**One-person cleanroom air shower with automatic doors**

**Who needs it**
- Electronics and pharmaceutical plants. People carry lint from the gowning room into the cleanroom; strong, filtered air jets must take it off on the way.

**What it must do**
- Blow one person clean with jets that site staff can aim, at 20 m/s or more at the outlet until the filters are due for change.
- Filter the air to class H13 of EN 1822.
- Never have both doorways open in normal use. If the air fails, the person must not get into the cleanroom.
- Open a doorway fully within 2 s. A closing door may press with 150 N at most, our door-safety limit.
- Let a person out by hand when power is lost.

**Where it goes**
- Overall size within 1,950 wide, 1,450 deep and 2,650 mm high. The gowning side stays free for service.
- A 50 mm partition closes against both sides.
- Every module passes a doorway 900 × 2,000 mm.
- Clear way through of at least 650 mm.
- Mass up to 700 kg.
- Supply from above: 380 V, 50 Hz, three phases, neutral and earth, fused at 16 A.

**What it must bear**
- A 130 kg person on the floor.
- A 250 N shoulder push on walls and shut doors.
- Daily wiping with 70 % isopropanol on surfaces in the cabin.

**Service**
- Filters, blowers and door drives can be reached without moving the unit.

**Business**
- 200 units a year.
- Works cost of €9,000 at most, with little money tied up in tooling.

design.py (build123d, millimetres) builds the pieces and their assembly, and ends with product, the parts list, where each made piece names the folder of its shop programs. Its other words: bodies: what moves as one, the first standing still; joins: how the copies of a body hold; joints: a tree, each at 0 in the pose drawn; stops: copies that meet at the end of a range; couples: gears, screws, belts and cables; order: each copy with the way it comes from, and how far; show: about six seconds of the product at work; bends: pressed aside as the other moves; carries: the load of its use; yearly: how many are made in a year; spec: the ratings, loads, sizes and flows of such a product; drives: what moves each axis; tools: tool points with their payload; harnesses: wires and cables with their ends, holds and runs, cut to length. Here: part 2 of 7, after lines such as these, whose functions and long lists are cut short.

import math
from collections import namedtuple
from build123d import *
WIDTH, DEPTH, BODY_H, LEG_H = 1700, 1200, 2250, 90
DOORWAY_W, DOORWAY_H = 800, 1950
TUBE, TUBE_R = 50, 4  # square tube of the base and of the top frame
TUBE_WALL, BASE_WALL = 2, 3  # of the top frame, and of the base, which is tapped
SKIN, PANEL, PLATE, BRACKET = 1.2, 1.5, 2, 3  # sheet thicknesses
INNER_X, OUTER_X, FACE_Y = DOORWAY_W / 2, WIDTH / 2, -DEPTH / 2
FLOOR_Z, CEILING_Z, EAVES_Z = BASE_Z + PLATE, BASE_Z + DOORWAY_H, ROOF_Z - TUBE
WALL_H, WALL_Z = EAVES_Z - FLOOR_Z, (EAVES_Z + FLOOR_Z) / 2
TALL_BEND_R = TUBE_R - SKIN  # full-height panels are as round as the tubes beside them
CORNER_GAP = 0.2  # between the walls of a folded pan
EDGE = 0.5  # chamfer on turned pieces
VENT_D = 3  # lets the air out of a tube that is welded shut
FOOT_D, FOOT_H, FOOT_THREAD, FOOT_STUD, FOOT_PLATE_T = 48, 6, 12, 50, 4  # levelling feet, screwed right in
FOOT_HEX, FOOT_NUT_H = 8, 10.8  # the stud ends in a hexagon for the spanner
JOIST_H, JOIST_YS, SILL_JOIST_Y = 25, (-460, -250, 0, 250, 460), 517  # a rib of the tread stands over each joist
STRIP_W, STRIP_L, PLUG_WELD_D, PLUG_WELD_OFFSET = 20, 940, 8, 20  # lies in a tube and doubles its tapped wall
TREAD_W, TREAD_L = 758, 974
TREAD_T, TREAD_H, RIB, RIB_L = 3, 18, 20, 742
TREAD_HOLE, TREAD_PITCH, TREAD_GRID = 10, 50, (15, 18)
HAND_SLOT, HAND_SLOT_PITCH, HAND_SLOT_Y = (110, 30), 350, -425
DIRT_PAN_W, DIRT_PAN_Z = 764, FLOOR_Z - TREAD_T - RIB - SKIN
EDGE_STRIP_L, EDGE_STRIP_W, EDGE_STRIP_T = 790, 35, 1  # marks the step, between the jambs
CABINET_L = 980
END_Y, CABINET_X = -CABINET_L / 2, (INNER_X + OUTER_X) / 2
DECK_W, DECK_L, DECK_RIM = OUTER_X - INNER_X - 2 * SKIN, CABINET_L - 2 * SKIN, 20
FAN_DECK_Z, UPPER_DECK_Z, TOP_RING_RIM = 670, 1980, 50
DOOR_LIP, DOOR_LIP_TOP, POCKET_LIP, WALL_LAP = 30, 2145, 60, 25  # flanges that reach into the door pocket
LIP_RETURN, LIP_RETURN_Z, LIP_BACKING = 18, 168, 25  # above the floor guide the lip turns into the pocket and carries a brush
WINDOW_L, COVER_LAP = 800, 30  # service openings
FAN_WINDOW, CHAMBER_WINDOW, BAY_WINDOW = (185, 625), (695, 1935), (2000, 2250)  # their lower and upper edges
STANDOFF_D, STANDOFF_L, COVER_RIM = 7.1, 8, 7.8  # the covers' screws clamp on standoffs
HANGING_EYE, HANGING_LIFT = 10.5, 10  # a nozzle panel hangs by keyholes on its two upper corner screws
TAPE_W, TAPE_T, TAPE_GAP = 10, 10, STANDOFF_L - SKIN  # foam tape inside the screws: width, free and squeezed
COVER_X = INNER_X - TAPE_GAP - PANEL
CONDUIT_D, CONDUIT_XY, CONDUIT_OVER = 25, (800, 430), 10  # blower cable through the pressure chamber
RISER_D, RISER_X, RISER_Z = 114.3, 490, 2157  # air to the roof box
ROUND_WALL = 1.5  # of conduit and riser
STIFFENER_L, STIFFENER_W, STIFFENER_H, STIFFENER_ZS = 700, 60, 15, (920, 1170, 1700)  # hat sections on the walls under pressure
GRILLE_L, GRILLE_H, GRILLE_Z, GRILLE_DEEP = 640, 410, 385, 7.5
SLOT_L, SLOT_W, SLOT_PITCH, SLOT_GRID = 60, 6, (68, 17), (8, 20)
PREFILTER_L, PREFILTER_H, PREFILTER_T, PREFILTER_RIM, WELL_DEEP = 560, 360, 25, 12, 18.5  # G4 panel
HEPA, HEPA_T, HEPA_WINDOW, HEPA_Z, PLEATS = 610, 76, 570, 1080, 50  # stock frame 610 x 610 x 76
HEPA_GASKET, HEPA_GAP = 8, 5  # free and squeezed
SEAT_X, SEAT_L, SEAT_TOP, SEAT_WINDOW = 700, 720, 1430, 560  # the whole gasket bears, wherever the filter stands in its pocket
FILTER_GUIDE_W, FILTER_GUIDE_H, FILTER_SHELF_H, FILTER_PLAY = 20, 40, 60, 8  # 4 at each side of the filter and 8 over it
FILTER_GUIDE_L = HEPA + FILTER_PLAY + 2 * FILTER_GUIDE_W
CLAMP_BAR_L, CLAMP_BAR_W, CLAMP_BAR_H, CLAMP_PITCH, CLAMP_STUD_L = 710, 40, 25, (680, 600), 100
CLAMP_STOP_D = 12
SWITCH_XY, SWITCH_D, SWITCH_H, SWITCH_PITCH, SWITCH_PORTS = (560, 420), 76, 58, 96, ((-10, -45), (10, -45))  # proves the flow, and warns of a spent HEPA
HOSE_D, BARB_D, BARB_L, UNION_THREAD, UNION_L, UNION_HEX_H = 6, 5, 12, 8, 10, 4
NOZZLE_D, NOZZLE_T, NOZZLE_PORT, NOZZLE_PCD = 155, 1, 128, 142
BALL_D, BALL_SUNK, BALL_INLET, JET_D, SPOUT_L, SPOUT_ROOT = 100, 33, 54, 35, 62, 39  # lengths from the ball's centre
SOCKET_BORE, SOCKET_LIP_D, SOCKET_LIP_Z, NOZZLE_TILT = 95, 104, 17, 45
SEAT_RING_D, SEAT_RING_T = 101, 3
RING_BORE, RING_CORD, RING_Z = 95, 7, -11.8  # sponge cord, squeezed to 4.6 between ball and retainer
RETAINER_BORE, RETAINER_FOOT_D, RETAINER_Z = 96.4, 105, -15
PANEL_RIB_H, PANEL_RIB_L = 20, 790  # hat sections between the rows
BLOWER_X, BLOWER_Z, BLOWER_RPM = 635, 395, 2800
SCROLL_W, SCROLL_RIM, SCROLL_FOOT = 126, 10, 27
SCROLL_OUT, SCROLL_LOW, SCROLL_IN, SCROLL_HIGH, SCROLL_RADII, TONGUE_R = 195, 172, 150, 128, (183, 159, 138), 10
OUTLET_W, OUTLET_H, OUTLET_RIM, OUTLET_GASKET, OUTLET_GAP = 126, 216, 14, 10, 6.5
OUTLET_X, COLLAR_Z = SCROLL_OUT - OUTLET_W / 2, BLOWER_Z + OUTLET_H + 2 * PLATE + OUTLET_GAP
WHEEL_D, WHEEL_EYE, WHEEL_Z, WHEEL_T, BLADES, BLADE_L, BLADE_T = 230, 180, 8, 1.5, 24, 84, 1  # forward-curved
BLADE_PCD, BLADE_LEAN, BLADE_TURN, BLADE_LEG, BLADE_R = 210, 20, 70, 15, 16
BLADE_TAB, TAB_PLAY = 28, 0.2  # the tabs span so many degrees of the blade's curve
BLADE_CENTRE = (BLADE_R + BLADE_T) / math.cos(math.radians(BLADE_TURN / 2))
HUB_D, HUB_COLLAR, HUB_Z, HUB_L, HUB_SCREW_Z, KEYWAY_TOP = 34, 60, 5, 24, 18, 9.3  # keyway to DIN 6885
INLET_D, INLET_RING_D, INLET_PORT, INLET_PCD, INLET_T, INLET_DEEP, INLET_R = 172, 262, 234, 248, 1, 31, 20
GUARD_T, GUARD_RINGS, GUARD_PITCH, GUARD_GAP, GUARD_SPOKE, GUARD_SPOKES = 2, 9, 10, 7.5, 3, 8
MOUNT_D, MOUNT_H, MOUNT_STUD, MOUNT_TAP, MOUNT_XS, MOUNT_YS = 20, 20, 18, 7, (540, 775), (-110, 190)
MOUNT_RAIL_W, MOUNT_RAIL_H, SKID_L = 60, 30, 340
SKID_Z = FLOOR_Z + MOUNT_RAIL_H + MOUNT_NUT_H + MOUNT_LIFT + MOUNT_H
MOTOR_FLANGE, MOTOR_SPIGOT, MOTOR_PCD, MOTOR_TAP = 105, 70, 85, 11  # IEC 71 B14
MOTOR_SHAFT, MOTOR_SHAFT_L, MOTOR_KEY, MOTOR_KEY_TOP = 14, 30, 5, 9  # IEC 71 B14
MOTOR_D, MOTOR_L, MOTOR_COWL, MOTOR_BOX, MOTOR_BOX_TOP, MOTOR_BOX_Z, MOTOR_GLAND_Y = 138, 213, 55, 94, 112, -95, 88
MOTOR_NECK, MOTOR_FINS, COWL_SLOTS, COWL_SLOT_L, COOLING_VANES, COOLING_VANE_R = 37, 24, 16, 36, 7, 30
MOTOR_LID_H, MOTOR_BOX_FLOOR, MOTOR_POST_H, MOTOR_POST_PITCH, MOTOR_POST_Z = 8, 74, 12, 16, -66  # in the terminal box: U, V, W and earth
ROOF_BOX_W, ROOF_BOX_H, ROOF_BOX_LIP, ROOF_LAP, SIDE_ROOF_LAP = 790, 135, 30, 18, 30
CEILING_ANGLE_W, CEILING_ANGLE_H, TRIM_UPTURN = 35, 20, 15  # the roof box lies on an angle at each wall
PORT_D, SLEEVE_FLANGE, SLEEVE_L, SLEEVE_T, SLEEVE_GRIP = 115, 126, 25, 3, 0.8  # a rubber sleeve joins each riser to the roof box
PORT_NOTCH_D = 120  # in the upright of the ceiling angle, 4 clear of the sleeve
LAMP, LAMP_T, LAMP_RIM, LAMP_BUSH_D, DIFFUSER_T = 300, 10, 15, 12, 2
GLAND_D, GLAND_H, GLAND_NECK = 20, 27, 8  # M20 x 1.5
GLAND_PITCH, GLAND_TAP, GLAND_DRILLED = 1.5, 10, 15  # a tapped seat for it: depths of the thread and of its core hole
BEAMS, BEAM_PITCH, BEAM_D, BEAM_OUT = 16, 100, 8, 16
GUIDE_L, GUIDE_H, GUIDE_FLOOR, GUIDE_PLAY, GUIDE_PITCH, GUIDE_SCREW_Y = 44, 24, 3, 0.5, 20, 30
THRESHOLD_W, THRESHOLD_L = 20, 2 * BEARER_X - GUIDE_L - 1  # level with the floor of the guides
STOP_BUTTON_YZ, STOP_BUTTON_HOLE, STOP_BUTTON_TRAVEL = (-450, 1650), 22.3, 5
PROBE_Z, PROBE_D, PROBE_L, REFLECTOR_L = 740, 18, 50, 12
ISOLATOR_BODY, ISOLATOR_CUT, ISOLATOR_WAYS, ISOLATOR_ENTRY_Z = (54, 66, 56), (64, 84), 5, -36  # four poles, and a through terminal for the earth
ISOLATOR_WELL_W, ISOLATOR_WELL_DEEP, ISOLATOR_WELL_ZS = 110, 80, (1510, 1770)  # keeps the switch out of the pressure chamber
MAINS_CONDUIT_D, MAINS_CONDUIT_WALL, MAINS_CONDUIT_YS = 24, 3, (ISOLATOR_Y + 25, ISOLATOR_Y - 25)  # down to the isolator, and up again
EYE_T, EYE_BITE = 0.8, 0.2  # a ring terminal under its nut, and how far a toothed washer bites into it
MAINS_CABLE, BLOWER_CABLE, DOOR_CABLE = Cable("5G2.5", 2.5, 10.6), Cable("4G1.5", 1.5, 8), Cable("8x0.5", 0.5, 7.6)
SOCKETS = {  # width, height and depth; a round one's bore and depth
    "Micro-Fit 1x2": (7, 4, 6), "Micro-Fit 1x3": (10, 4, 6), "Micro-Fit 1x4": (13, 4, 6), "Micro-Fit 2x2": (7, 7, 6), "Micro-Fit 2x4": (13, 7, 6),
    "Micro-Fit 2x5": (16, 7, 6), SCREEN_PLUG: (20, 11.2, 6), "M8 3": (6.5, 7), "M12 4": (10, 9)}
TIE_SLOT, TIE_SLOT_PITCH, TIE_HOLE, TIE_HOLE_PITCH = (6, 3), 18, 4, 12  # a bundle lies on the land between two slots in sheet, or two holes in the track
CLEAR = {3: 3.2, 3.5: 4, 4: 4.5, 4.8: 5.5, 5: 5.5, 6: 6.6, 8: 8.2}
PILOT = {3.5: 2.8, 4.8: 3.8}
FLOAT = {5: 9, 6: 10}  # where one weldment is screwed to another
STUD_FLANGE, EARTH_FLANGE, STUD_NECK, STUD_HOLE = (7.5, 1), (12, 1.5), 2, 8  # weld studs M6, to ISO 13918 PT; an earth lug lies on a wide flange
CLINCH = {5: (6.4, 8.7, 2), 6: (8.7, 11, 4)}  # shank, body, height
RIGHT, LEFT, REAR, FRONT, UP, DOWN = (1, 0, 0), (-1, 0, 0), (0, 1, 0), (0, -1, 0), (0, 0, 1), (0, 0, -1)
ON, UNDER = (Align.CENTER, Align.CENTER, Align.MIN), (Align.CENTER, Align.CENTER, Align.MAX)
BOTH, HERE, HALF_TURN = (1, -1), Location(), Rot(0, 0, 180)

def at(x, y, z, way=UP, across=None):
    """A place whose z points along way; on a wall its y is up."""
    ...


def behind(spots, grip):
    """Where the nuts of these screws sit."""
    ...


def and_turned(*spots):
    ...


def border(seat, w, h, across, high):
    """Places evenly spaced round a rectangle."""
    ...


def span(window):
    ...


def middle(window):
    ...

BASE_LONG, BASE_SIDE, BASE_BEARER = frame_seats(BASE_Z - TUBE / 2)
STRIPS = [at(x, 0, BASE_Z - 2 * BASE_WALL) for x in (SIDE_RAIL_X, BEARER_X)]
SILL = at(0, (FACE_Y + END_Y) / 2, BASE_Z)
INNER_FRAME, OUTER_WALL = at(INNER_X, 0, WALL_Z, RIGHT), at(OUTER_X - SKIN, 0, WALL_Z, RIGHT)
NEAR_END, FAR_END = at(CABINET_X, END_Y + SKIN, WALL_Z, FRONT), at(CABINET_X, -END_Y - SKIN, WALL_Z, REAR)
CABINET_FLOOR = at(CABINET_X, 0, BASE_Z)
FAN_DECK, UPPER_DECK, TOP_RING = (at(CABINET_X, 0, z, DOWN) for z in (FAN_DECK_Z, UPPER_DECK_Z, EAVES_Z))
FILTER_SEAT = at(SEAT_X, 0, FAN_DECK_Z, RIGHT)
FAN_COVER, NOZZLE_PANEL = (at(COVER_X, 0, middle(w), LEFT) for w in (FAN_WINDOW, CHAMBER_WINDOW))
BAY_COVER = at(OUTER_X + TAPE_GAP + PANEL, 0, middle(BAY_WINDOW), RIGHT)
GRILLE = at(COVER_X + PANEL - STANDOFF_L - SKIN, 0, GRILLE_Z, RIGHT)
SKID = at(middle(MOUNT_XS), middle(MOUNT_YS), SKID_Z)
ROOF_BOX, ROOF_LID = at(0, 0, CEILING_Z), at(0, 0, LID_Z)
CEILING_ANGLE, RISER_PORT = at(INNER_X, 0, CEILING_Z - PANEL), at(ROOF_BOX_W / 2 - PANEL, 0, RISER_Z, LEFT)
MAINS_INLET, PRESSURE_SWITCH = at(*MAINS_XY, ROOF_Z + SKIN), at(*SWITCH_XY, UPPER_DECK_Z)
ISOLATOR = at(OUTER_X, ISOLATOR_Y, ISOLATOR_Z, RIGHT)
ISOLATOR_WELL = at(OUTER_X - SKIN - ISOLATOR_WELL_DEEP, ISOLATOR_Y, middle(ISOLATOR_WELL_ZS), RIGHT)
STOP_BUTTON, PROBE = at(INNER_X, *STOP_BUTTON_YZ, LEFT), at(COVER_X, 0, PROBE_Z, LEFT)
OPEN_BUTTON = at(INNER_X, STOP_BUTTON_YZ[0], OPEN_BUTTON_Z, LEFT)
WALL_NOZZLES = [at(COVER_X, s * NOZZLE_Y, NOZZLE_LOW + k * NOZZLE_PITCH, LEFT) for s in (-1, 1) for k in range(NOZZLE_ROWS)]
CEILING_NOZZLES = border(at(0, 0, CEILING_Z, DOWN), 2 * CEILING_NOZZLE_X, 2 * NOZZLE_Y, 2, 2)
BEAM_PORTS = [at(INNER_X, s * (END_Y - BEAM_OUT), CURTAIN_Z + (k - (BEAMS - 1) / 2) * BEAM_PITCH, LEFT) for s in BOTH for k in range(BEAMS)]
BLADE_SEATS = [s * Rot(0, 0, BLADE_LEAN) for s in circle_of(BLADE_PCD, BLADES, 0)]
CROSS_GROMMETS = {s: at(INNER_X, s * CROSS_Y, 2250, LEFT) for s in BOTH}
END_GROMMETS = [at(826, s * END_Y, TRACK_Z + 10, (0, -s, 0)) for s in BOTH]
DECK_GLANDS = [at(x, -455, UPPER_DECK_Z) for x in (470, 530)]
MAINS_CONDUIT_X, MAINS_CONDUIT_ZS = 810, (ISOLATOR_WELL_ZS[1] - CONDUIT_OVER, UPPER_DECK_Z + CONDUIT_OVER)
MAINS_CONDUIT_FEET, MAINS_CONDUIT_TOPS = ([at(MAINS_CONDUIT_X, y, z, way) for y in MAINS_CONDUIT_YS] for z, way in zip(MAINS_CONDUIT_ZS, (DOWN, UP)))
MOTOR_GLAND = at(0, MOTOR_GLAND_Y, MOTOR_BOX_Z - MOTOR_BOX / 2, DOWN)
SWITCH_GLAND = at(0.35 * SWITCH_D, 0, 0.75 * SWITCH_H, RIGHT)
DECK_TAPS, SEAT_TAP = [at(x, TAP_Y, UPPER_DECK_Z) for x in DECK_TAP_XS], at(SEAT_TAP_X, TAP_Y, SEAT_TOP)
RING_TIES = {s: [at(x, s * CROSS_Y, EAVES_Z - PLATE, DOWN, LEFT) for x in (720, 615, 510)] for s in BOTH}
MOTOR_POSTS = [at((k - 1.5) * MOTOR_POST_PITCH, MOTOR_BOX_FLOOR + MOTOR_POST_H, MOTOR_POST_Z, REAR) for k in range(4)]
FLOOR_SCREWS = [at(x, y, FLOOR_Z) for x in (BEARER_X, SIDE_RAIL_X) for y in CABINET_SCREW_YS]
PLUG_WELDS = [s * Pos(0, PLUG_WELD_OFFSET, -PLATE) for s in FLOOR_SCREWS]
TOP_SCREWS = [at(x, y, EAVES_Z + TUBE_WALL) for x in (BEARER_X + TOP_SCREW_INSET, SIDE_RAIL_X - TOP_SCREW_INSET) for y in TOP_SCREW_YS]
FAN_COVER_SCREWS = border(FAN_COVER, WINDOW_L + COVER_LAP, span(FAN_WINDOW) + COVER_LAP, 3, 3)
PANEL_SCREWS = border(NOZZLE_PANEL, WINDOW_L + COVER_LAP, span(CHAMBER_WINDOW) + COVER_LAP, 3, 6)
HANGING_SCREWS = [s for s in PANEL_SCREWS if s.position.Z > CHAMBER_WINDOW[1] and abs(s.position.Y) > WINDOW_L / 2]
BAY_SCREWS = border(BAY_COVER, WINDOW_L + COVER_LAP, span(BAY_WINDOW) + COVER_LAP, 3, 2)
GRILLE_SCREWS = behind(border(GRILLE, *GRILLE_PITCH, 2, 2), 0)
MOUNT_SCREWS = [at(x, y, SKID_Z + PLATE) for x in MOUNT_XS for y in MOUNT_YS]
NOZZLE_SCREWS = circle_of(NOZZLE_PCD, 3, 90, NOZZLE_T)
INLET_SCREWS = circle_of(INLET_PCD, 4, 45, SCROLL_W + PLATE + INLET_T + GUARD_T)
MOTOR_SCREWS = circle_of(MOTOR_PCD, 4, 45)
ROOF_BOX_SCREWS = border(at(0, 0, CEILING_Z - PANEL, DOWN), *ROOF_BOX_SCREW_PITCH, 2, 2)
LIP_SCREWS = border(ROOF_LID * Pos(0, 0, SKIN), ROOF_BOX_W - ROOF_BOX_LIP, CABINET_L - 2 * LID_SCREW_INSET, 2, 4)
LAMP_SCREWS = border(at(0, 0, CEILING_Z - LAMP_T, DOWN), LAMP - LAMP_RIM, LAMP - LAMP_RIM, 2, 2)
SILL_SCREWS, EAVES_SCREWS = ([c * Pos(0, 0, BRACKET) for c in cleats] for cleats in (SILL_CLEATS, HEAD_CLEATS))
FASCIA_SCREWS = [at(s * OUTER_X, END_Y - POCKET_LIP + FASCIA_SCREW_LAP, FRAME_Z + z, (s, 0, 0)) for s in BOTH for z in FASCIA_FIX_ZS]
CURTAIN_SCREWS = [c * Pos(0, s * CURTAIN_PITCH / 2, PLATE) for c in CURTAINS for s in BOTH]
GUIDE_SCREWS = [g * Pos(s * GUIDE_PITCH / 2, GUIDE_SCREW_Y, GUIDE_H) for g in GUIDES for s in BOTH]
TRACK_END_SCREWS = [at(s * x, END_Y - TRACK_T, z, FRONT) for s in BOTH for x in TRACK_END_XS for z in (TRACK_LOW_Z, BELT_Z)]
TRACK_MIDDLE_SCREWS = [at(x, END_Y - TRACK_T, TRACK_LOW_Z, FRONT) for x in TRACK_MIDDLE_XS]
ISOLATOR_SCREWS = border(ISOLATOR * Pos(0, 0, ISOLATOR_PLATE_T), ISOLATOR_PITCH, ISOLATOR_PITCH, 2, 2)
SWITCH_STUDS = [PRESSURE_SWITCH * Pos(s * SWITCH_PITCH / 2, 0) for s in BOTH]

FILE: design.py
# ---------------------------------------------------------------- Sketches and features that many pieces use

def outline(*corners):
    """A closed sketch through (x, y) or (x, y, radius)."""
    with BuildSketch() as shape:
        Polygon(*[c[:2] for c in corners], align=None)
        for c in corners:
            if len(c) > 2:
                fillet(shape.vertices().sort_by_distance((c[0], c[1], 0))[0], c[2])
    return shape.sketch


def both_halves(*half):
    return outline(*half, *[(-x, y) for x, y in half[::-1]])


def folded(t, *path):
    """The section of folded sheet that lies left of the path. A corner's third value is its inside radius; else that is t."""
    ways = [(Vector(b[:2]) - Vector(a[:2])).normalized() for a, b in zip(path, path[1:])]
    near, far = [], []
    for point, before, after in zip(path, [ways[0], *ways], [*ways, ways[-1]]):
        across = Vector(point[:2]) + Vector(UP).cross(before + after) * (t / (1 + before.dot(after)))
        r, turn = point[2] if len(point) > 2 else t, before.cross(after).Z
        radii = ((), ()) if abs(turn) < 1e-9 else ((r + t,), (r,)) if turn > 0 else ((r,), (r + t,))
        near.append((*point[:2], *radii[0]))
        far.append((across.X, across.Y, *radii[1]))
    return outline(*near, *far[::-1])


def channel(t, w, h, r=None):
    return folded(t, (-w / 2, h), (-w / 2, 0, r or t), (w / 2, 0, r or t), (w / 2, h))


def perforated(w, h, hole, pitch, grid):
    """A field of holes, as one face."""
    spots = [Pos((i - (grid[0] - 1) / 2) * pitch[0], (j - (grid[1] - 1) / 2) * pitch[1]) for i in range(grid[0]) for j in range(grid[1])]
    return Face(Wire.make_rect(w, h), [hole.wire().moved(s) for s in spots])


def holes(seat, spots, d, depth=8):
    """Cuts the piece in hand, which sits at seat, along the fasteners at spots."""
    with Locations(*[seat.inverse() * s * Pos(0, 0, 2) for s in spots]):
        Cylinder(d / 2, depth + 2, align=UNDER, mode=Mode.SUBTRACT)


def opening(seat, spot, w, h):
    with Locations(seat.inverse() * spot):
        Box(w, h, 4 * BRACKET, mode=Mode.SUBTRACT)


def tie_slots(seat, ties):
    with Locations(*[seat.inverse() * tie * Pos(0, s * TIE_SLOT_PITCH / 2) for tie in ties for s in BOTH]):
        Box(*TIE_SLOT, 4 * PLATE, mode=Mode.SUBTRACT)


def sockets(plug, spots):
    """Cuts the sockets for a kind of plug into the piece in hand."""
    size = SOCKETS[plug]
    with Locations(*spots):
        if len(size) == 2:
            Cylinder(size[0] / 2, size[1], align=UNDER, mode=Mode.SUBTRACT)
            with PolarLocations(size[0] / 4, int(plug.split()[1])):
                Cylinder(0.5, size[1], align=UNDER)  # pins
        else:
            Box(*size, align=UNDER, mode=Mode.SUBTRACT)


def pan(w, l, h, t, r=None):
    """Sheet on z = 0 with four walls folded up, and a relief in each corner."""
    relief = (r or t) + 1.5 * t
    with BuildPart() as tray:
        for plane, across, along in ((Plane.XZ, w, l), (Plane.YZ, l, w)):
            extrude(plane * channel(t, across, h, r), along / 2 - relief, both=True)
            with BuildSketch(plane):
                with Locations(*[(s * (across - t) / 2, (h + relief) / 2) for s in BOTH]):
                    Rectangle(t, h - relief)
            extrude(amount=along / 2 - t - CORNER_GAP, both=True)
    return tray.part


def tube(length, w, h, wall, r=None, mitred=False):
    """Box section along x; a mitred one is longest on its -y side."""
    r = r or 2 * wall
    with BuildPart() as bar:
        with BuildSketch(Plane.YZ.offset(-length / 2)):
            RectangleRounded(w, h, r)
            RectangleRounded(w - 2 * wall, h - 2 * wall, r - wall, mode=Mode.SUBTRACT)
        extrude(amount=length)
        for s in BOTH if mitred else ():
            split(bisect_by=Plane((s * (length - w) / 2, 0, 0), z_dir=(-s, -1, 0)))
    return bar.part


def vent(h):
    return at(0, 0, -h / 2, DOWN)


def vented_tube(length, w, h, wall, r=None, mitred=False):
    """Box section that is welded shut at both ends, with a vent on its -z side, which lies out of sight."""
    with BuildPart() as bar:
        add(tube(length, w, h, wall, r, mitred))
        holes(HERE, [vent(h)], VENT_D)
    return bar.part


def flat_frame(w, h, rim, t):
    with BuildPart() as frame:
        Box(w, h, t, align=ON)
        Box(w - 2 * rim, h - 2 * rim, t, align=ON, mode=Mode.SUBTRACT)
    return frame.part


def ring(outside, bore, t):
    with BuildPart() as washer:
        Cylinder(outside / 2, t, align=ON)
        Hole(bore / 2)
    return washer.part


def hexagon(flats):
    with BuildSketch() as shape:
        RegularPolygon(flats / 2, 6, major_radius=False)
    return shape.sketch


def gland_dome():
    """What a cable gland shows above its seat."""
    with BuildPart() as dome:
        Cylinder(12, GLAND_H, align=ON)
        fillet(dome.edges().group_by(Axis.Z)[-1], 5)
        extrude(hexagon(25), 6.5)
        extrude(Plane.XY.offset(9) * hexagon(25), 10)  # dome nut
    return dome.part


# ---------------------------------------------------------------- Base and floor

def make_base_long_rail():
    with BuildPart() as rail:
        add(vented_tube(WIDTH, TUBE, TUBE, BASE_WALL, TUBE_R, mitred=True))
        holes(BASE_LONG, SILL_SCREWS, 5, 12)  # M5
    return rail.part


def make_base_side_rail():
    with BuildPart() as rail:
        add(tube(DEPTH, TUBE, TUBE, BASE_WALL, TUBE_R, mitred=True))
        holes(BASE_SIDE, FLOOR_SCREWS, 6)  # M6
        holes(BASE_SIDE, PLUG_WELDS, PLUG_WELD_D)
    return rail.part


def make_base_bearer():
    with BuildPart() as bearer:
        add(vented_tube(DEPTH - 2 * TUBE, TUBE, TUBE, BASE_WALL, TUBE_R))
        holes(BASE_BEARER, FLOOR_SCREWS, 6)  # M6
        holes(BASE_BEARER, PLUG_WELDS, PLUG_WELD_D)
        holes(BASE_BEARER, and_turned(*GUIDE_SCREWS), 5, 32)  # M5
    return bearer.part


def make_tapping_strip():
    with BuildPart() as strip:
        Box(STRIP_W, STRIP_L, BASE_WALL, align=ON)
        holes(STRIPS[0], FLOOR_SCREWS, 6, 12)  # M6
    return strip.part


def make_joist():
    return vented_tube(DOORWAY_W, TUBE, JOIST_H, PLATE)


def make_leg():
    """Open toward the middle of the base, for the spanners on the foot's stud and lock nut"""
    with BuildPart() as leg:
        extrude(Plane.YZ * channel(BASE_WALL, TUBE, TUBE), (LEG_H - FOOT_H - FOOT_PLATE_T) / 2, both=True)
    return leg.part


def make_foot_plate():
    with BuildPart() as plate:
        with BuildSketch():
            RectangleRounded(TUBE, TUBE, 2 * BASE_WALL)
            Circle(FOOT_THREAD / 2 + 0.5, mode=Mode.SUBTRACT)
        extrude(amount=FOOT_PLATE_T)
    return plate.part


def make_levelling_foot():
    with BuildPart() as foot:
        Cylinder(FOOT_D / 2, FOOT_H, align=ON)
        Cylinder(FOOT_THREAD / 2, FOOT_H + FOOT_STUD, align=ON)
        extrude(Plane.XY.offset(FOOT_H + FOOT_STUD) * hexagon(FOOT_HEX), FOOT_HEX)
    return foot.part


def make_sill():
    with BuildPart() as sill:
        Box(WIDTH, END_Y - FACE_Y, PLATE, align=ON)
        fillet(sill.edges().filter_by(Axis.Z), 2)
        holes(SILL, SILL_SCREWS + GUIDE_SCREWS, 5, 32)  # M5, tapped in one with the tubes
    return sill.part


def make_threshold():
    """The leaves' brushes sweep it, from one floor guide to the other."""
    with BuildPart() as bar:
        Box(THRESHOLD_L, THRESHOLD_W, GUIDE_FLOOR)
    return bar.part


def make_edge_strip():
    with BuildPart() as strip:
        Box(EDGE_STRIP_L, EDGE_STRIP_W, EDGE_STRIP_T, align=ON)
    return strip.part


def make_dirt_pan():
    h = FLOOR_Z - DIRT_PAN_Z
    with BuildPart() as tray:
        add(pan(DIRT_PAN_W, CABINET_L, h - 2 * SKIN, SKIN))
        ledge = extrude(Plane.XZ * folded(SKIN, (INNER_X, h), (DIRT_PAN_W / 2 - SKIN, h), (DIRT_PAN_W / 2 - SKIN, h / 2)),
                        CABINET_L / 2 - SKIN - CORNER_GAP, both=True)  # runs under the grille, so that the tread lifts out past it
        mirror(ledge, Plane.YZ)
    return tray.part


def make_tread_plate():
    field = [TREAD_PITCH * (count - 0.5) for count in TREAD_GRID]
    with BuildSketch() as hole:
        Circle(TREAD_HOLE / 2)
    with BuildPart() as tread:
        add(pan(TREAD_W, TREAD_L, TREAD_H, TREAD_T))
        opening(HERE, HERE, *field)
        extrude(perforated(*field, hole.sketch, (TREAD_PITCH, TREAD_PITCH), TREAD_GRID), TREAD_T, UP)
        with BuildSketch():
            with Locations(*[(s * HAND_SLOT_PITCH / 2, -HAND_SLOT_Y) for s in BOTH]):
                SlotOverall(*HAND_SLOT)
        extrude(amount=TREAD_T, mode=Mode.SUBTRACT)
    return tread.part


def make_tread_rib():
    return tube(RIB_L, RIB, RIB, PANEL)


# ---------------------------------------------------------------- Side cabinet

def make_inner_frame():
    lip, end, step = CABINET_L / 2 + LIP_BACKING, CABINET_L / 2, DOOR_LIP_TOP - WALL_Z
    edge, returned = [(lip, -WALL_H / 2), (lip, step), (end, step), (end, WALL_H / 2)], (LIP_RETURN_Z, DOOR_LIP_TOP)
    with BuildPart() as frame:
        extrude(both_halves(*edge), SKIN)
        extrude(Plane.XZ.offset(WALL_Z - middle(returned)) * channel(SKIN, CABINET_L + 2 * DOOR_LIP, LIP_RETURN, TALL_BEND_R), span(returned) / 2, both=True)
        for window in (FAN_WINDOW, CHAMBER_WINDOW):
            opening(HERE, Pos(0, middle(window) - WALL_Z), WINDOW_L, span(window))
        holes(INNER_FRAME, FAN_COVER_SCREWS + PANEL_SCREWS, STANDOFF_D, 2 * STANDOFF_L)
        holes(INNER_FRAME, [RISER_PORT], RISER_D - 2 * ROUND_WALL, SLEEVE_L)
        holes(INNER_FRAME, CROSS_GROMMETS.values(), GLAND_D)
        holes(INNER_FRAME, BEAM_PORTS, BEAM_D)
    return frame.part


def make_button_frame():
    """The right cabinet's inner frame, which takes the stop button and the open button."""
    with BuildPart() as frame:
        add(make_inner_frame())
        holes(INNER_FRAME, [STOP_BUTTON, OPEN_BUTTON], STOP_BUTTON_HOLE)
    return frame.part


def make_outer_wall():
    with BuildPart() as wall:
        Box(CABINET_L + 2 * WALL_LAP, WALL_H, SKIN, align=ON)
        opening(HERE, Pos(0, middle(BAY_WINDOW) - WALL_Z), WINDOW_L, span(BAY_WINDOW))
        holes(OUTER_WALL, BAY_SCREWS, STANDOFF_D, 2 * STANDOFF_L)
    return wall.part


def make_isolator_wall():
    """The right cabinet's outer wall."""
    with BuildPart() as wall:
        add(make_outer_wall())
        opening(OUTER_WALL, ISOLATOR, *ISOLATOR_CUT)
        holes(OUTER_WALL, ISOLATOR_SCREWS, PILOT[3.5])
    return wall.part

def make_isolator_well():
    with BuildPart() as well:
        add(pan(ISOLATOR_WELL_W, span(ISOLATOR_WELL_ZS), ISOLATOR_WELL_DEEP, SKIN))
        holes(ISOLATOR_WELL, MAINS_CONDUIT_FEET, MAINS_CONDUIT_D + 0.2, 2 * CONDUIT_OVER)
    return well.part


def make_mains_conduit():
    """Its top is tapped for the gland that grips the cable."""
    top = Pos(0, 0, span(MAINS_CONDUIT_ZS))
    with BuildPart() as pipe:
        add(ring(MAINS_CONDUIT_D, MAINS_CONDUIT_D - 2 * MAINS_CONDUIT_WALL, span(MAINS_CONDUIT_ZS)))
        holes(HERE, [top], GLAND_D - GLAND_PITCH, GLAND_DRILLED)
        holes(HERE, [top], GLAND_D, GLAND_TAP)  # M20 x 1.5
    return pipe.part


def make_ceiling_angle():
    with BuildPart() as angle:
        extrude(Plane.XZ * folded(PANEL, (-CEILING_ANGLE_W, 0), (0, 0), (0, CEILING_ANGLE_H)), CABINET_L / 2 + LIP_BACKING, both=True)
        holes(CEILING_ANGLE, ROOF_BOX_SCREWS, FLOAT[5])
        holes(CEILING_ANGLE, [RISER_PORT], PORT_NOTCH_D, SLEEVE_L)
    return angle.part


def hat_section(length, h):
    brim, crown = STIFFENER_W / 2, STIFFENER_W / 4
    with BuildPart() as hat:
        extrude(Plane.YZ * folded(SKIN, (-brim, 0), (-crown, 0), (-crown, h), (crown, h), (crown, 0), (brim, 0)), length / 2, both=True)
    return hat.part


def make_stiffener():
    return hat_section(STIFFENER_L, STIFFENER_H)


def make_near_end_panel():
    x = DECK_W / 2
    with BuildPart() as panel:
        extrude(Plane.XZ * folded(SKIN, (-x, SKIN + LIP_BACKING), (-x, 0, TALL_BEND_R), (x, 0, TALL_BEND_R), (x, SKIN + POCKET_LIP)),
                WALL_H / 2, both=True)
        with Locations((-x, WALL_H / 2)):
            Box(2 * TALL_BEND_R + 3 * SKIN, 2 * (EAVES_Z - DOOR_LIP_TOP), 4 * DOOR_LIP, mode=Mode.SUBTRACT)  # the track passes here
        holes(NEAR_END, TRACK_END_SCREWS, CLINCH[5][0])
        holes(NEAR_END, FASCIA_SCREWS, CLINCH[5][0])
        holes(NEAR_END, CURTAIN_SCREWS, PILOT[3.5])
        holes(NEAR_END, BEAM_PORTS, BEAM_D)
        holes(NEAR_END, END_GROMMETS, GLAND_D)
    return panel.part


def make_far_end_panel():
    with BuildPart() as panel:
        mirror(make_near_end_panel(), Plane.YZ)
    return panel.part


def make_cabinet_floor():
    with BuildPart() as floor:
        add(pan(DECK_W, DECK_L, DECK_RIM, PLATE))
        holes(CABINET_FLOOR, FLOOR_SCREWS, CLEAR[6])
    return floor.part


def make_fan_deck():
    with BuildPart() as deck:
        add(pan(DECK_W, DECK_L, DECK_RIM, SKIN))
        opening(FAN_DECK, at(BLOWER_X + OUTLET_X, 0, FAN_DECK_Z), OUTLET_W, SCROLL_W)
        holes(FAN_DECK, [at(*CONDUIT_XY, FAN_DECK_Z)], CONDUIT_D + 0.2)
    return deck.part


def make_upper_deck():
    with BuildPart() as deck:
        add(pan(DECK_W, DECK_L, DECK_RIM, SKIN))
        holes(UPPER_DECK, [at(RISER_X, 0, UPPER_DECK_Z)], RISER_D - 2 * ROUND_WALL)
        holes(UPPER_DECK, [at(*CONDUIT_XY, UPPER_DECK_Z)], CONDUIT_D + 0.2)
        holes(UPPER_DECK, DECK_TAPS, CLEAR[UNION_THREAD])
        holes(UPPER_DECK, SWITCH_STUDS, 4)
    return deck.part


def make_control_deck():
    """The right cabinet's upper deck, which carries the electrics."""
    with BuildPart() as deck:
        add(make_upper_deck())
        holes(UPPER_DECK, DECK_GLANDS, GLAND_D + 0.2)
        holes(UPPER_DECK, MAINS_CONDUIT_TOPS, MAINS_CONDUIT_D + 0.2, 2 * CONDUIT_OVER)
    return deck.part


def make_top_ring():
    with BuildPart() as top:
        add(pan(DECK_W, DECK_L, DECK_RIM, PLATE))
        opening(HERE, HERE, DECK_W - 2 * TOP_RING_RIM, DECK_L - 2 * TOP_RING_RIM)
        holes(TOP_RING, TOP_SCREWS, CLINCH[6][0])  # the corner nuts also take lifting eyes
        tie_slots(TOP_RING, RING_TIES[1] + RING_TIES[-1])
    return top.part


def make_filter_seat():
    with BuildPart() as seat:
        add(pan(SEAT_L, 2 * (SEAT_TOP - FAN_DECK_Z), OUTER_X - SKIN - SEAT_X, PANEL))
        split(bisect_by=Plane.XZ, keep=Keep.BOTTOM)  # open below, over the blower's outlet
        opening(FILTER_SEAT, at(SEAT_X, 0, HEPA_Z, RIGHT), SEAT_WINDOW, SEAT_WINDOW)
        holes(FILTER_SEAT, [SEAT_TAP], CLEAR[UNION_THREAD])
    return seat.part


def make_filter_guide():
    """Three make a frame round the HEPA filter with the shelf, which keeps the seat flat under the gasket."""
    return vented_tube(FILTER_GUIDE_L, FILTER_GUIDE_W, FILTER_GUIDE_H, PANEL, mitred=True)


def make_filter_shelf():
    """Reaches 14 beyond the filter's centre of mass, so that it stands by itself until it is clamped."""
    return tube(FILTER_GUIDE_L, FILTER_GUIDE_W, FILTER_SHELF_H, PANEL, mitred=True)


def make_outlet_collar():
    return tube(FAN_DECK_Z - SKIN - COLLAR_Z, SCROLL_W + 2 * PLATE, OUTLET_W + 2 * PLATE, PLATE)


def make_collar_flange():
    return flat_frame(OUTLET_W + 2 * OUTLET_RIM, SCROLL_W + 2 * OUTLET_RIM, OUTLET_RIM, PLATE)


def make_conduit():
    return ring(CONDUIT_D, CONDUIT_D - 2 * ROUND_WALL, UPPER_DECK_Z - FAN_DECK_Z + 2 * CONDUIT_OVER)


def elbow_half(length):
    with BuildPart() as pipe:
        add(ring(RISER_D, RISER_D - 2 * ROUND_WALL, length + RISER_D))
        split(bisect_by=Plane((0, 0, length), z_dir=(1, 0, -1)))
    return pipe.part


def make_riser():
    return elbow_half(RISER_Z - UPPER_DECK_Z)


def make_riser_branch():
    return elbow_half(RISER_X - INNER_X - SKIN)


def make_mount_rail():
    """A mount's stud slides into the slot at each end, and is locked between two nuts."""
    with BuildPart() as rail:
        extrude(Plane.XZ * channel(PLATE, MOUNT_RAIL_W, MOUNT_RAIL_H), SKID_L / 2, both=True)
        with BuildSketch():
            with GridLocations(0, SKID_L, 1, 2):
                SlotCenterToCenter(SKID_L - span(MOUNT_YS), CLEAR[6], rotation=90)
        extrude(amount=PLATE, mode=Mode.SUBTRACT)
    return rail.part


# ---------------------------------------------------------------- Covers and filters

def cover(seat, window, screws):
    """A shallow tray with its outer face on z = 0."""
    with BuildPart() as sheet:
        mirror(pan(WINDOW_L + 2 * COVER_LAP, span(window) + 2 * COVER_LAP, COVER_RIM, PANEL), Plane.XY)
        holes(seat, screws, CLEAR[5])
    return sheet.part


def tape_round(w, h, z):
    """Foam tape round an opening, with its middle at z."""
    with BuildPart() as tape:
        with Locations((0, 0, z - TAPE_T / 2)):
            add(flat_frame(w + 2 * TAPE_W + 1, h + 2 * TAPE_W + 1, TAPE_W, TAPE_T))
    return tape.part


def cover_tape(window):
    return tape_round(WINDOW_L, span(window), -PANEL - TAPE_GAP / 2)


def make_fan_cover():
    with BuildPart() as sheet:
        add(cover(FAN_COVER, FAN_WINDOW, FAN_COVER_SCREWS))
        opening(FAN_COVER, at(COVER_X, 0, GRILLE_Z, LEFT), PREFILTER_L + 2, PREFILTER_H + 2)
        holes(FAN_COVER, GRILLE_SCREWS, STANDOFF_D, 16)
    return sheet.part


def make_fan_cover_tape():
    return cover_tape(FAN_WINDOW)


def nozzle_ports(seat, nozzles):
    holes(seat, nozzles, NOZZLE_PORT)
    holes(seat, [n * s for n in nozzles for s in NOZZLE_SCREWS], CLEAR[3.5])


def make_nozzle_panel():
    with BuildPart() as sheet:
        add(cover(NOZZLE_PANEL, CHAMBER_WINDOW, PANEL_SCREWS))
        nozzle_ports(NOZZLE_PANEL, WALL_NOZZLES)
        holes(NOZZLE_PANEL, [PROBE], PROBE_D + 0.3)
        holes(NOZZLE_PANEL, [s * Pos(0, -HANGING_LIFT) for s in HANGING_SCREWS], HANGING_EYE)
        for screw in HANGING_SCREWS:
            opening(NOZZLE_PANEL, screw * Pos(0, -HANGING_LIFT / 2), CLEAR[5], HANGING_LIFT)
    return sheet.part


def make_nozzle_panel_tape():
    return cover_tape(CHAMBER_WINDOW)


def make_panel_rib():
    return hat_section(PANEL_RIB_L, PANEL_RIB_H)


def make_electrical_cover():
    return cover(BAY_COVER, BAY_WINDOW, BAY_SCREWS)


def make_electrical_cover_tape():
    return cover_tape(BAY_WINDOW)


def make_prefilter_well():
    with BuildPart() as well:
        add(pan(PREFILTER_L + 6, PREFILTER_H + 6, WELL_DEEP, SKIN))
        opening(HERE, HERE, PREFILTER_L - 2 * PREFILTER_RIM, PREFILTER_H - 2 * PREFILTER_RIM)
    return well.part


def make_return_grille():
    field = SLOT_PITCH[0] * SLOT_GRID[0], SLOT_PITCH[1] * SLOT_GRID[1]
    with BuildSketch() as slot:
        SlotOverall(SLOT_L, SLOT_W)
    with BuildPart() as grille:
        add(pan(GRILLE_L, GRILLE_H, GRILLE_DEEP, SKIN))
        holes(GRILLE, GRILLE_SCREWS, CLEAR[5])
        opening(HERE, HERE, *field)
        extrude(perforated(*field, slot.sketch, SLOT_PITCH, SLOT_GRID), SKIN, UP)
    return grille.part


def make_prefilter_frame():
    return flat_frame(PREFILTER_L, PREFILTER_H, PREFILTER_RIM, PREFILTER_T)


def make_prefilter_media():
    with BuildPart() as mat:
        with Locations((0, 0, PREFILTER_T / 2)):
            Box(PREFILTER_L - 2 * PREFILTER_RIM, PREFILTER_H - 2 * PREFILTER_RIM, 15)
    return mat.part


def make_hepa_frame():
    with BuildPart() as frame:
        add(flat_frame(HEPA, HEPA, (HEPA - HEPA_WINDOW) / 2, HEPA_T))
    return frame.part


def make_hepa_media():
    folds = [(HEPA_WINDOW * (k / (2 * PLEATS) - 0.5), 8 + 50 * (k % 2)) for k in range(2 * PLEATS + 1)]
    with BuildPart() as pack:
        extrude(Plane.XZ.offset(-HEPA_WINDOW / 2) * outline(*folds, *[(x, z + 10) for x, z in folds[::-1]]), HEPA_WINDOW)
    return pack.part


def make_hepa_gasket():
    return flat_frame(HEPA - 4, HEPA - 4, 16, HEPA_GASKET)


def make_clamp_bar():
    """Presses the filter onto its gasket, until its ends land on their stops."""
    with BuildPart() as bar:
        extrude(Plane.YZ * channel(PLATE, CLAMP_BAR_W, CLAMP_BAR_H), CLAMP_BAR_L / 2, both=True)
        with GridLocations(CLAMP_PITCH[0], 0, 2, 1):
            Hole(STUD_HOLE / 2)
    return bar.part


def make_clamp_stop():
    """A sleeve on each stud, which sets the squeeze of the gasket."""
    return ring(CLAMP_STOP_D, CLAMP_STOP_D - 2 * ROUND_WALL, HEPA_GAP + HEPA_T)


def hose_barb():
    r = BARB_D / 2
    with BuildPart() as barb:
        revolve(Plane.XZ * outline((0, 0), (r - 0.4, 0), (r - 0.4, BARB_L - 4), (r, BARB_L - 4), (r - 0.6, BARB_L), (0, BARB_L)))
    return barb.part


def make_hose_union():
    with BuildPart() as union:
        extrude(hexagon(13), UNION_HEX_H)
        Cylinder(UNION_THREAD / 2, UNION_L, align=UNDER)
        with Locations(at(0, 0, UNION_HEX_H), at(0, 0, -UNION_L, DOWN)):
            add(hose_barb())
        Hole(BARB_D / 4)
    return union.part


def make_pressure_switch():
    with BuildPart() as switch:
        Cylinder(0.42 * SWITCH_D, SWITCH_H, align=ON)  # cap over the contacts
        fillet(switch.edges().group_by(Axis.Z)[-1], 1)
        with BuildSketch():
            Circle(SWITCH_D / 2)  # diaphragm case
            with Locations(*SWITCH_PORTS):
                SlotOverall(26, 12, rotation=90)
        extrude(amount=SWITCH_H / 2 - 2)
        with BuildSketch():
            SlotCenterToCenter(SWITCH_PITCH, 14)
        extrude(amount=BRACKET)
        holes(PRESSURE_SWITCH, behind(SWITCH_STUDS, 0), CLEAR[4])
        with Locations(*[(*port, SWITCH_H / 2 - 2) for port in SWITCH_PORTS]):
            add(hose_barb())
            Cylinder(BARB_D / 4, BARB_L, align=ON, mode=Mode.SUBTRACT)
        with Locations(SWITCH_GLAND):
            add(gland_dome())
    return switch.part


# ---------------------------------------------------------------- Swivel nozzle, about the ball's centre; the jet leaves along z

def make_nozzle_socket():
    with BuildPart() as socket:
        revolve(Plane.XZ * folded(NOZZLE_T, (SOCKET_BORE / 2, SOCKET_LIP_Z), (SOCKET_LIP_D / 2, SOCKET_LIP_Z, 2),
                                  (NOZZLE_PORT / 2 - 1, BALL_SUNK, 2), (NOZZLE_D / 2, BALL_SUNK)))
        holes(Pos(0, 0, -BALL_SUNK), NOZZLE_SCREWS, CLEAR[3.5])
    return socket.part


def make_seat_ring():
    """Lies behind the socket's lip. The friction ring and the air press the ball into it, so that no steel rubs on steel."""
    with BuildPart() as seat:
        with BuildSketch(Plane.XY.offset(SOCKET_LIP_Z)):
            Circle(SEAT_RING_D / 2)
        extrude(amount=-SEAT_RING_T, taper=1)
        Sphere(BALL_D / 2, mode=Mode.SUBTRACT)
    return seat.part


def ball_section(r, root, mouth, blend):
    """Half the section of a hemisphere that runs into a tapered spout."""
    neck = (root, math.sqrt(r * r - root * root))
    with BuildSketch() as half:
        with BuildLine():
            Polyline(neck, (mouth, SPOUT_L), (0, SPOUT_L), (0, 0), (r, 0))
            RadiusArc(neck, (r, 0), r)
        make_face()
        fillet(half.vertices().sort_by_distance((*neck, 0))[0], blend)
    return half.sketch


def make_ball_front():
    with BuildPart() as front:
        revolve(Plane.XZ * ball_section(BALL_D / 2, SPOUT_ROOT / 2, JET_D / 2 + NOZZLE_T, 2))
        revolve(Plane.XZ * ball_section(BALL_D / 2 - NOZZLE_T, SPOUT_ROOT / 2 - NOZZLE_T, JET_D / 2, 2 + NOZZLE_T), mode=Mode.SUBTRACT)
    return front.part


def make_ball_back():
    with BuildPart() as back:
        with BuildSketch(Plane.XZ):
            Circle(BALL_D / 2)
            Circle(BALL_D / 2 - NOZZLE_T, mode=Mode.SUBTRACT)
            with Locations((BALL_INLET / 2, 0)):
                Rectangle(BALL_D, BALL_D, align=(Align.MIN, Align.MAX), mode=Mode.INTERSECT)
        revolve()
    return back.part


def make_nozzle_retainer():
    seat = BALL_SUNK - PANEL
    with BuildPart() as cup:
        revolve(Plane.XZ * folded(PANEL, (NOZZLE_D / 2, seat), (NOZZLE_PORT / 2, seat, 2),
                                  (RETAINER_FOOT_D / 2, RETAINER_Z, 2), (RETAINER_BORE / 2, RETAINER_Z)))
        holes(Pos(0, 0, -BALL_SUNK), NOZZLE_SCREWS, PILOT[3.5])
    return cup.part


def make_friction_ring():
    with BuildPart() as seal:
        Torus((RING_BORE + RING_CORD) / 2, RING_CORD / 2)
    return seal.part


# ---------------------------------------------------------------- Blower, about the wheel's axis

def scroll_plate(t):
    """A side of the scroll on z = 0, with its foot folded toward +z."""
    left, right, floor = -SCROLL_IN - SCROLL_RIM, SCROLL_OUT + SCROLL_RIM, SKID_Z + PLATE - BLOWER_Z
    neck, shoulder, knee = SCROLL_OUT - OUTLET_W - SCROLL_RIM, SCROLL_HIGH + SCROLL_RIM, floor + 4 * t
    with BuildPart() as plate:
        extrude(outline((left, knee), (right, knee), (right, OUTLET_H), (neck, OUTLET_H), (neck, shoulder, 5), (left, shoulder, SCROLL_RADII[2] + SCROLL_RIM)), t)
        extrude(Plane.YZ.offset(left) * folded(t, (floor, SCROLL_FOOT), (floor, 0), (knee, 0)), right - left)
    return plate.part


def make_motor_plate():
    with BuildPart() as plate:
        mirror(scroll_plate(BRACKET), Plane.XY)
        Hole(MOTOR_SPIGOT / 2 + 0.1)
        holes(HERE, MOTOR_SCREWS, CLEAR[6])
    return plate.part


def make_inlet_plate():
    with BuildPart() as plate:
        add(scroll_plate(PLATE))
        Hole(INLET_PORT / 2)  # the wheel goes in here
        holes(Pos(0, 0, SCROLL_W), INLET_SCREWS, PILOT[3.5])
    return plate.part


def make_scroll_wrap():
    tongue = SCROLL_OUT - OUTLET_W
    with BuildPart() as wrap:
        extrude(folded(SKIN, (SCROLL_OUT, OUTLET_H), (SCROLL_OUT, -SCROLL_LOW, SCROLL_RADII[0]), (-SCROLL_IN, -SCROLL_LOW, SCROLL_RADII[1]),
                       (-SCROLL_IN, SCROLL_HIGH, SCROLL_RADII[2]), (tongue, SCROLL_HIGH, TONGUE_R), (tongue, OUTLET_H)), SCROLL_W)
    return wrap.part


def make_outlet_flange():
    return make_collar_flange()


def make_outlet_gasket():
    return flat_frame(OUTLET_W + 2 * OUTLET_RIM - 2, SCROLL_W + 2 * OUTLET_RIM - 2, OUTLET_RIM - 2, OUTLET_GASKET)


def make_blower_skid():
    with BuildPart() as skid:
        extrude(Plane.YZ * channel(PLATE, SKID_L, 15), (SCROLL_IN + SCROLL_OUT) / 2 + SCROLL_RIM, both=True)
        holes(SKID, MOUNT_SCREWS, CLEAR[6])
    return skid.part


def make_inlet_ring():
    with BuildPart() as bell:
        revolve(Plane.XZ * folded(INLET_T, (INLET_RING_D / 2, INLET_T), (INLET_D / 2, INLET_T, INLET_R), (INLET_D / 2, -INLET_DEEP)))
        holes(Pos(0, 0, SCROLL_W + PLATE), INLET_SCREWS, CLEAR[3.5])
    return bell.part


def make_inlet_guard():
    """Keeps fingers from the wheel while the prefilter is out. It stands 36 from it; behind slots of 8, ISO 13857 asks for 20."""
    with BuildSketch() as gaps:
        for k in range(GUARD_RINGS, 1, -1):
            Circle(k * GUARD_PITCH + GUARD_GAP / 2)
            Circle(k * GUARD_PITCH - GUARD_GAP / 2, mode=Mode.SUBTRACT)
        for k in range(GUARD_SPOKES // 2):
            Rectangle(INLET_RING_D, GUARD_SPOKE, rotation=360 * k / GUARD_SPOKES, mode=Mode.SUBTRACT)
    with BuildPart() as guard:
        Cylinder(INLET_RING_D / 2, GUARD_T, align=ON)
        extrude(gaps.sketch, GUARD_T, mode=Mode.SUBTRACT)
        holes(Pos(0, 0, SCROLL_W + PLATE + INLET_T), INLET_SCREWS, CLEAR[3.5])
    return guard.part


def make_wheel_hub():
    with BuildPart() as hub:
        Cylinder(HUB_D / 2, HUB_L, align=ON)
        Cylinder(HUB_COLLAR / 2, WHEEL_Z - HUB_Z, align=ON)
        Hole(MOTOR_SHAFT / 2)  # H7
        ends = hub.edges().filter_by(GeomType.CIRCLE).group_by(Axis.Z)
        chamfer(ends[0] + ends[-1], EDGE)
        Box(KEYWAY_TOP, MOTOR_KEY, HUB_L, align=(Align.MIN, Align.CENTER, Align.MIN), mode=Mode.SUBTRACT)
        holes(HERE, [at(HUB_D / 2, 0, HUB_SCREW_Z - HUB_Z, RIGHT)], 6, HUB_D / 2)  # set screw on the key
    return hub.part


def slotted_ring(bore):
    """An end of the wheel, with a slot for the tab of each blade."""
    with BuildSketch() as slot:
        with BuildLine(mode=Mode.PRIVATE) as middle_line:
            CenterArc((0, BLADE_CENTRE), BLADE_R + BLADE_T / 2, -90 - BLADE_TAB / 2, BLADE_TAB)
        SlotArc(middle_line.edge(), BLADE_T + TAB_PLAY)
    with BuildPart() as plate:
        with BuildSketch():
            Circle(WHEEL_D / 2)
            Circle(bore / 2, mode=Mode.SUBTRACT)
            with Locations(*BLADE_SEATS):
                add(slot.sketch, mode=Mode.SUBTRACT)
        extrude(amount=WHEEL_T)
    return plate.part


def make_wheel_disc():
    return slotted_ring(HUB_D + TAB_PLAY)


def make_wheel_ring():
    return slotted_ring(WHEEL_EYE)


def make_wheel_blade():
    tip, tab = Vector(BLADE_LEG, 0).rotate(Axis.Z, BLADE_TURN / 2), BLADE_CENTRE * math.tan(math.radians(BLADE_TAB / 2))
    with BuildPart() as blade:
        extrude(Plane.XY.offset(-WHEEL_T) * folded(BLADE_T, (-tip.X, tip.Y), (0, 0, BLADE_R), (tip.X, tip.Y)), BLADE_L + 2 * WHEEL_T)
        with BuildSketch(Plane.XY.offset(-WHEEL_T), Plane.XY.offset(BLADE_L)):
            Circle(2 * BLADE_LEG)
            add(outline((-tab, 0), (tab, 0), (0, BLADE_CENTRE)), mode=Mode.SUBTRACT)  # leaves a tab at each end
        extrude(amount=WHEEL_T, mode=Mode.SUBTRACT)
    return blade.part


def make_blower_motor_housing():
    with BuildPart() as housing:
        with BuildSketch(Plane.XY.offset(-MOTOR_NECK)):
            Circle(MOTOR_D * 0.44)
            with PolarLocations(MOTOR_D * 0.45, MOTOR_FINS):
                Rectangle(MOTOR_D * 0.1, 2.5)  # fins
        extrude(amount=MOTOR_NECK + MOTOR_COWL - MOTOR_L)
        with Locations((0, 0, -MOTOR_NECK)):
            Cylinder(MOTOR_D * 0.48, 16, align=UNDER)  # end shield
        Cylinder(MOTOR_FLANGE / 2, MOTOR_NECK, align=UNDER)
        Cylinder(MOTOR_SPIGOT / 2, 2.5, align=ON)
        rim, hanging = MOTOR_BOX_TOP - MOTOR_LID_H, (Align.CENTER, Align.MAX, Align.CENTER)
        with Locations((0, rim, MOTOR_BOX_Z)):
            Box(MOTOR_BOX, 49, MOTOR_BOX, align=hanging)  # terminal box
            Box(MOTOR_BOX - 2 * BRACKET, rim - MOTOR_BOX_FLOOR, MOTOR_BOX - 2 * BRACKET, align=hanging, mode=Mode.SUBTRACT)
        with Locations(*MOTOR_POSTS):
            Cylinder(5, MOTOR_POST_H, align=UNDER)
            Cylinder(2, 7, align=ON)  # M4
        with Locations(*[post * Pos(0, 0, EYE_T) for post in MOTOR_POSTS]):
            add(make_nut(4, 7, 3.2))
        with Locations(MOTOR_GLAND):
            add(gland_dome())
        holes(HERE, [MOTOR_GLAND * Pos(0, 0, GLAND_H)], BLOWER_CABLE.d, GLAND_H + BRACKET)
        holes(HERE, MOTOR_SCREWS, 6, MOTOR_TAP)
        Hole(MOTOR_SHAFT / 2 + 0.1)
    return housing.part


def make_blower_motor_lid():
    with BuildPart() as lid:
        Box(MOTOR_BOX + 4, MOTOR_BOX + 4, MOTOR_LID_H, align=ON)
        Box(MOTOR_BOX - 2 * BRACKET, MOTOR_BOX - 2 * BRACKET, MOTOR_LID_H - BRACKET, align=ON, mode=Mode.SUBTRACT)
        with Locations(*border(Pos(0, 0, MOTOR_LID_H), MOTOR_BOX - 8, MOTOR_BOX - 8, 2, 2)):
            Cylinder(3.5, 2.5, align=ON)  # its captive screws
    return lid.part

def make_blower_motor_cowl():
    with BuildPart() as cowl:
        Cylinder(MOTOR_D / 2, MOTOR_COWL, align=ON)
        fillet(cowl.edges().group_by(Axis.Z)[0], 7)
        with Locations((0, 0, 3)):
            Cylinder(MOTOR_D * 0.47, MOTOR_COWL, align=ON, mode=Mode.SUBTRACT)
        with PolarLocations(COWL_SLOT_L, COWL_SLOTS):
            Box(COWL_SLOT_L, 5, 8, mode=Mode.SUBTRACT)  # air grille
    return cowl.part


def make_blower_motor_shaft():
    with BuildPart() as shaft:
        with Locations((0, 0, MOTOR_SHAFT_L)):
            Cylinder(MOTOR_SHAFT / 2, MOTOR_SHAFT_L + MOTOR_L - 14, align=UNDER)
        chamfer(shaft.edges().group_by(Axis.Z)[-1], 0.7)
        with Locations((0, MOTOR_KEY_TOP - MOTOR_KEY / 2, MOTOR_SHAFT_L / 2)):
            Box(MOTOR_KEY, MOTOR_KEY, 20)
        with Locations((0, 0, MOTOR_COWL / 2 - MOTOR_L)):
            Cylinder(14, 22)  # cooling fan
            with PolarLocations(COOLING_VANE_R, COOLING_VANES):
                Box(39, 3, 22)
    return shaft.part


def make_rubber_mount():
    with BuildPart() as mount:
        Cylinder(MOUNT_D / 2, MOUNT_H, align=ON)
        Cylinder(3, MOUNT_STUD, align=UNDER)
        holes(HERE, [Pos(0, 0, MOUNT_H)], 6, MOUNT_TAP)
    return mount.part


# ---------------------------------------------------------------- Roof

def make_roof_box():
    x = ROOF_BOX_W / 2
    with BuildPart() as box:
        add(pan(ROOF_BOX_W, CABINET_L, ROOF_BOX_H - 2 * PANEL, PANEL))
        lip = extrude(Plane.XZ * folded(PANEL, (x, ROOF_BOX_H / 2), (x, ROOF_BOX_H), (x - ROOF_BOX_LIP, ROOF_BOX_H)),
                      CABINET_L / 2 - PANEL - CORNER_GAP, both=True)
        mirror(lip, Plane.YZ)
        nozzle_ports(ROOF_BOX, CEILING_NOZZLES)
        holes(ROOF_BOX, and_turned(RISER_PORT), PORT_D)
        holes(ROOF_BOX, ROOF_BOX_SCREWS + and_turned(*TRACK_MIDDLE_SCREWS), CLINCH[5][0])
        holes(ROOF_BOX, LIP_SCREWS, STANDOFF_D, 2 * STANDOFF_L)
        holes(ROOF_BOX, LAMP_SCREWS, PILOT[3.5], 2 * LAMP_T)
        holes(HERE, [HERE], LAMP_BUSH_D + 1)
    return box.part


def make_port_sleeve():
    """Is pushed from inside the roof box into the riser's branch, which grips it. The air presses its flange to the box's wall."""
    r = (RISER_D + SLEEVE_GRIP) / 2 - ROUND_WALL
    with BuildPart() as sleeve:
        revolve(Plane.XZ * outline((r - SLEEVE_T, SLEEVE_T), (r - SLEEVE_T, -SLEEVE_L), (r - 1, -SLEEVE_L), (r, 4 - SLEEVE_L), (r, 0),
                                   (SLEEVE_FLANGE / 2, 0), (SLEEVE_FLANGE / 2, SLEEVE_T, 1)))
    return sleeve.part
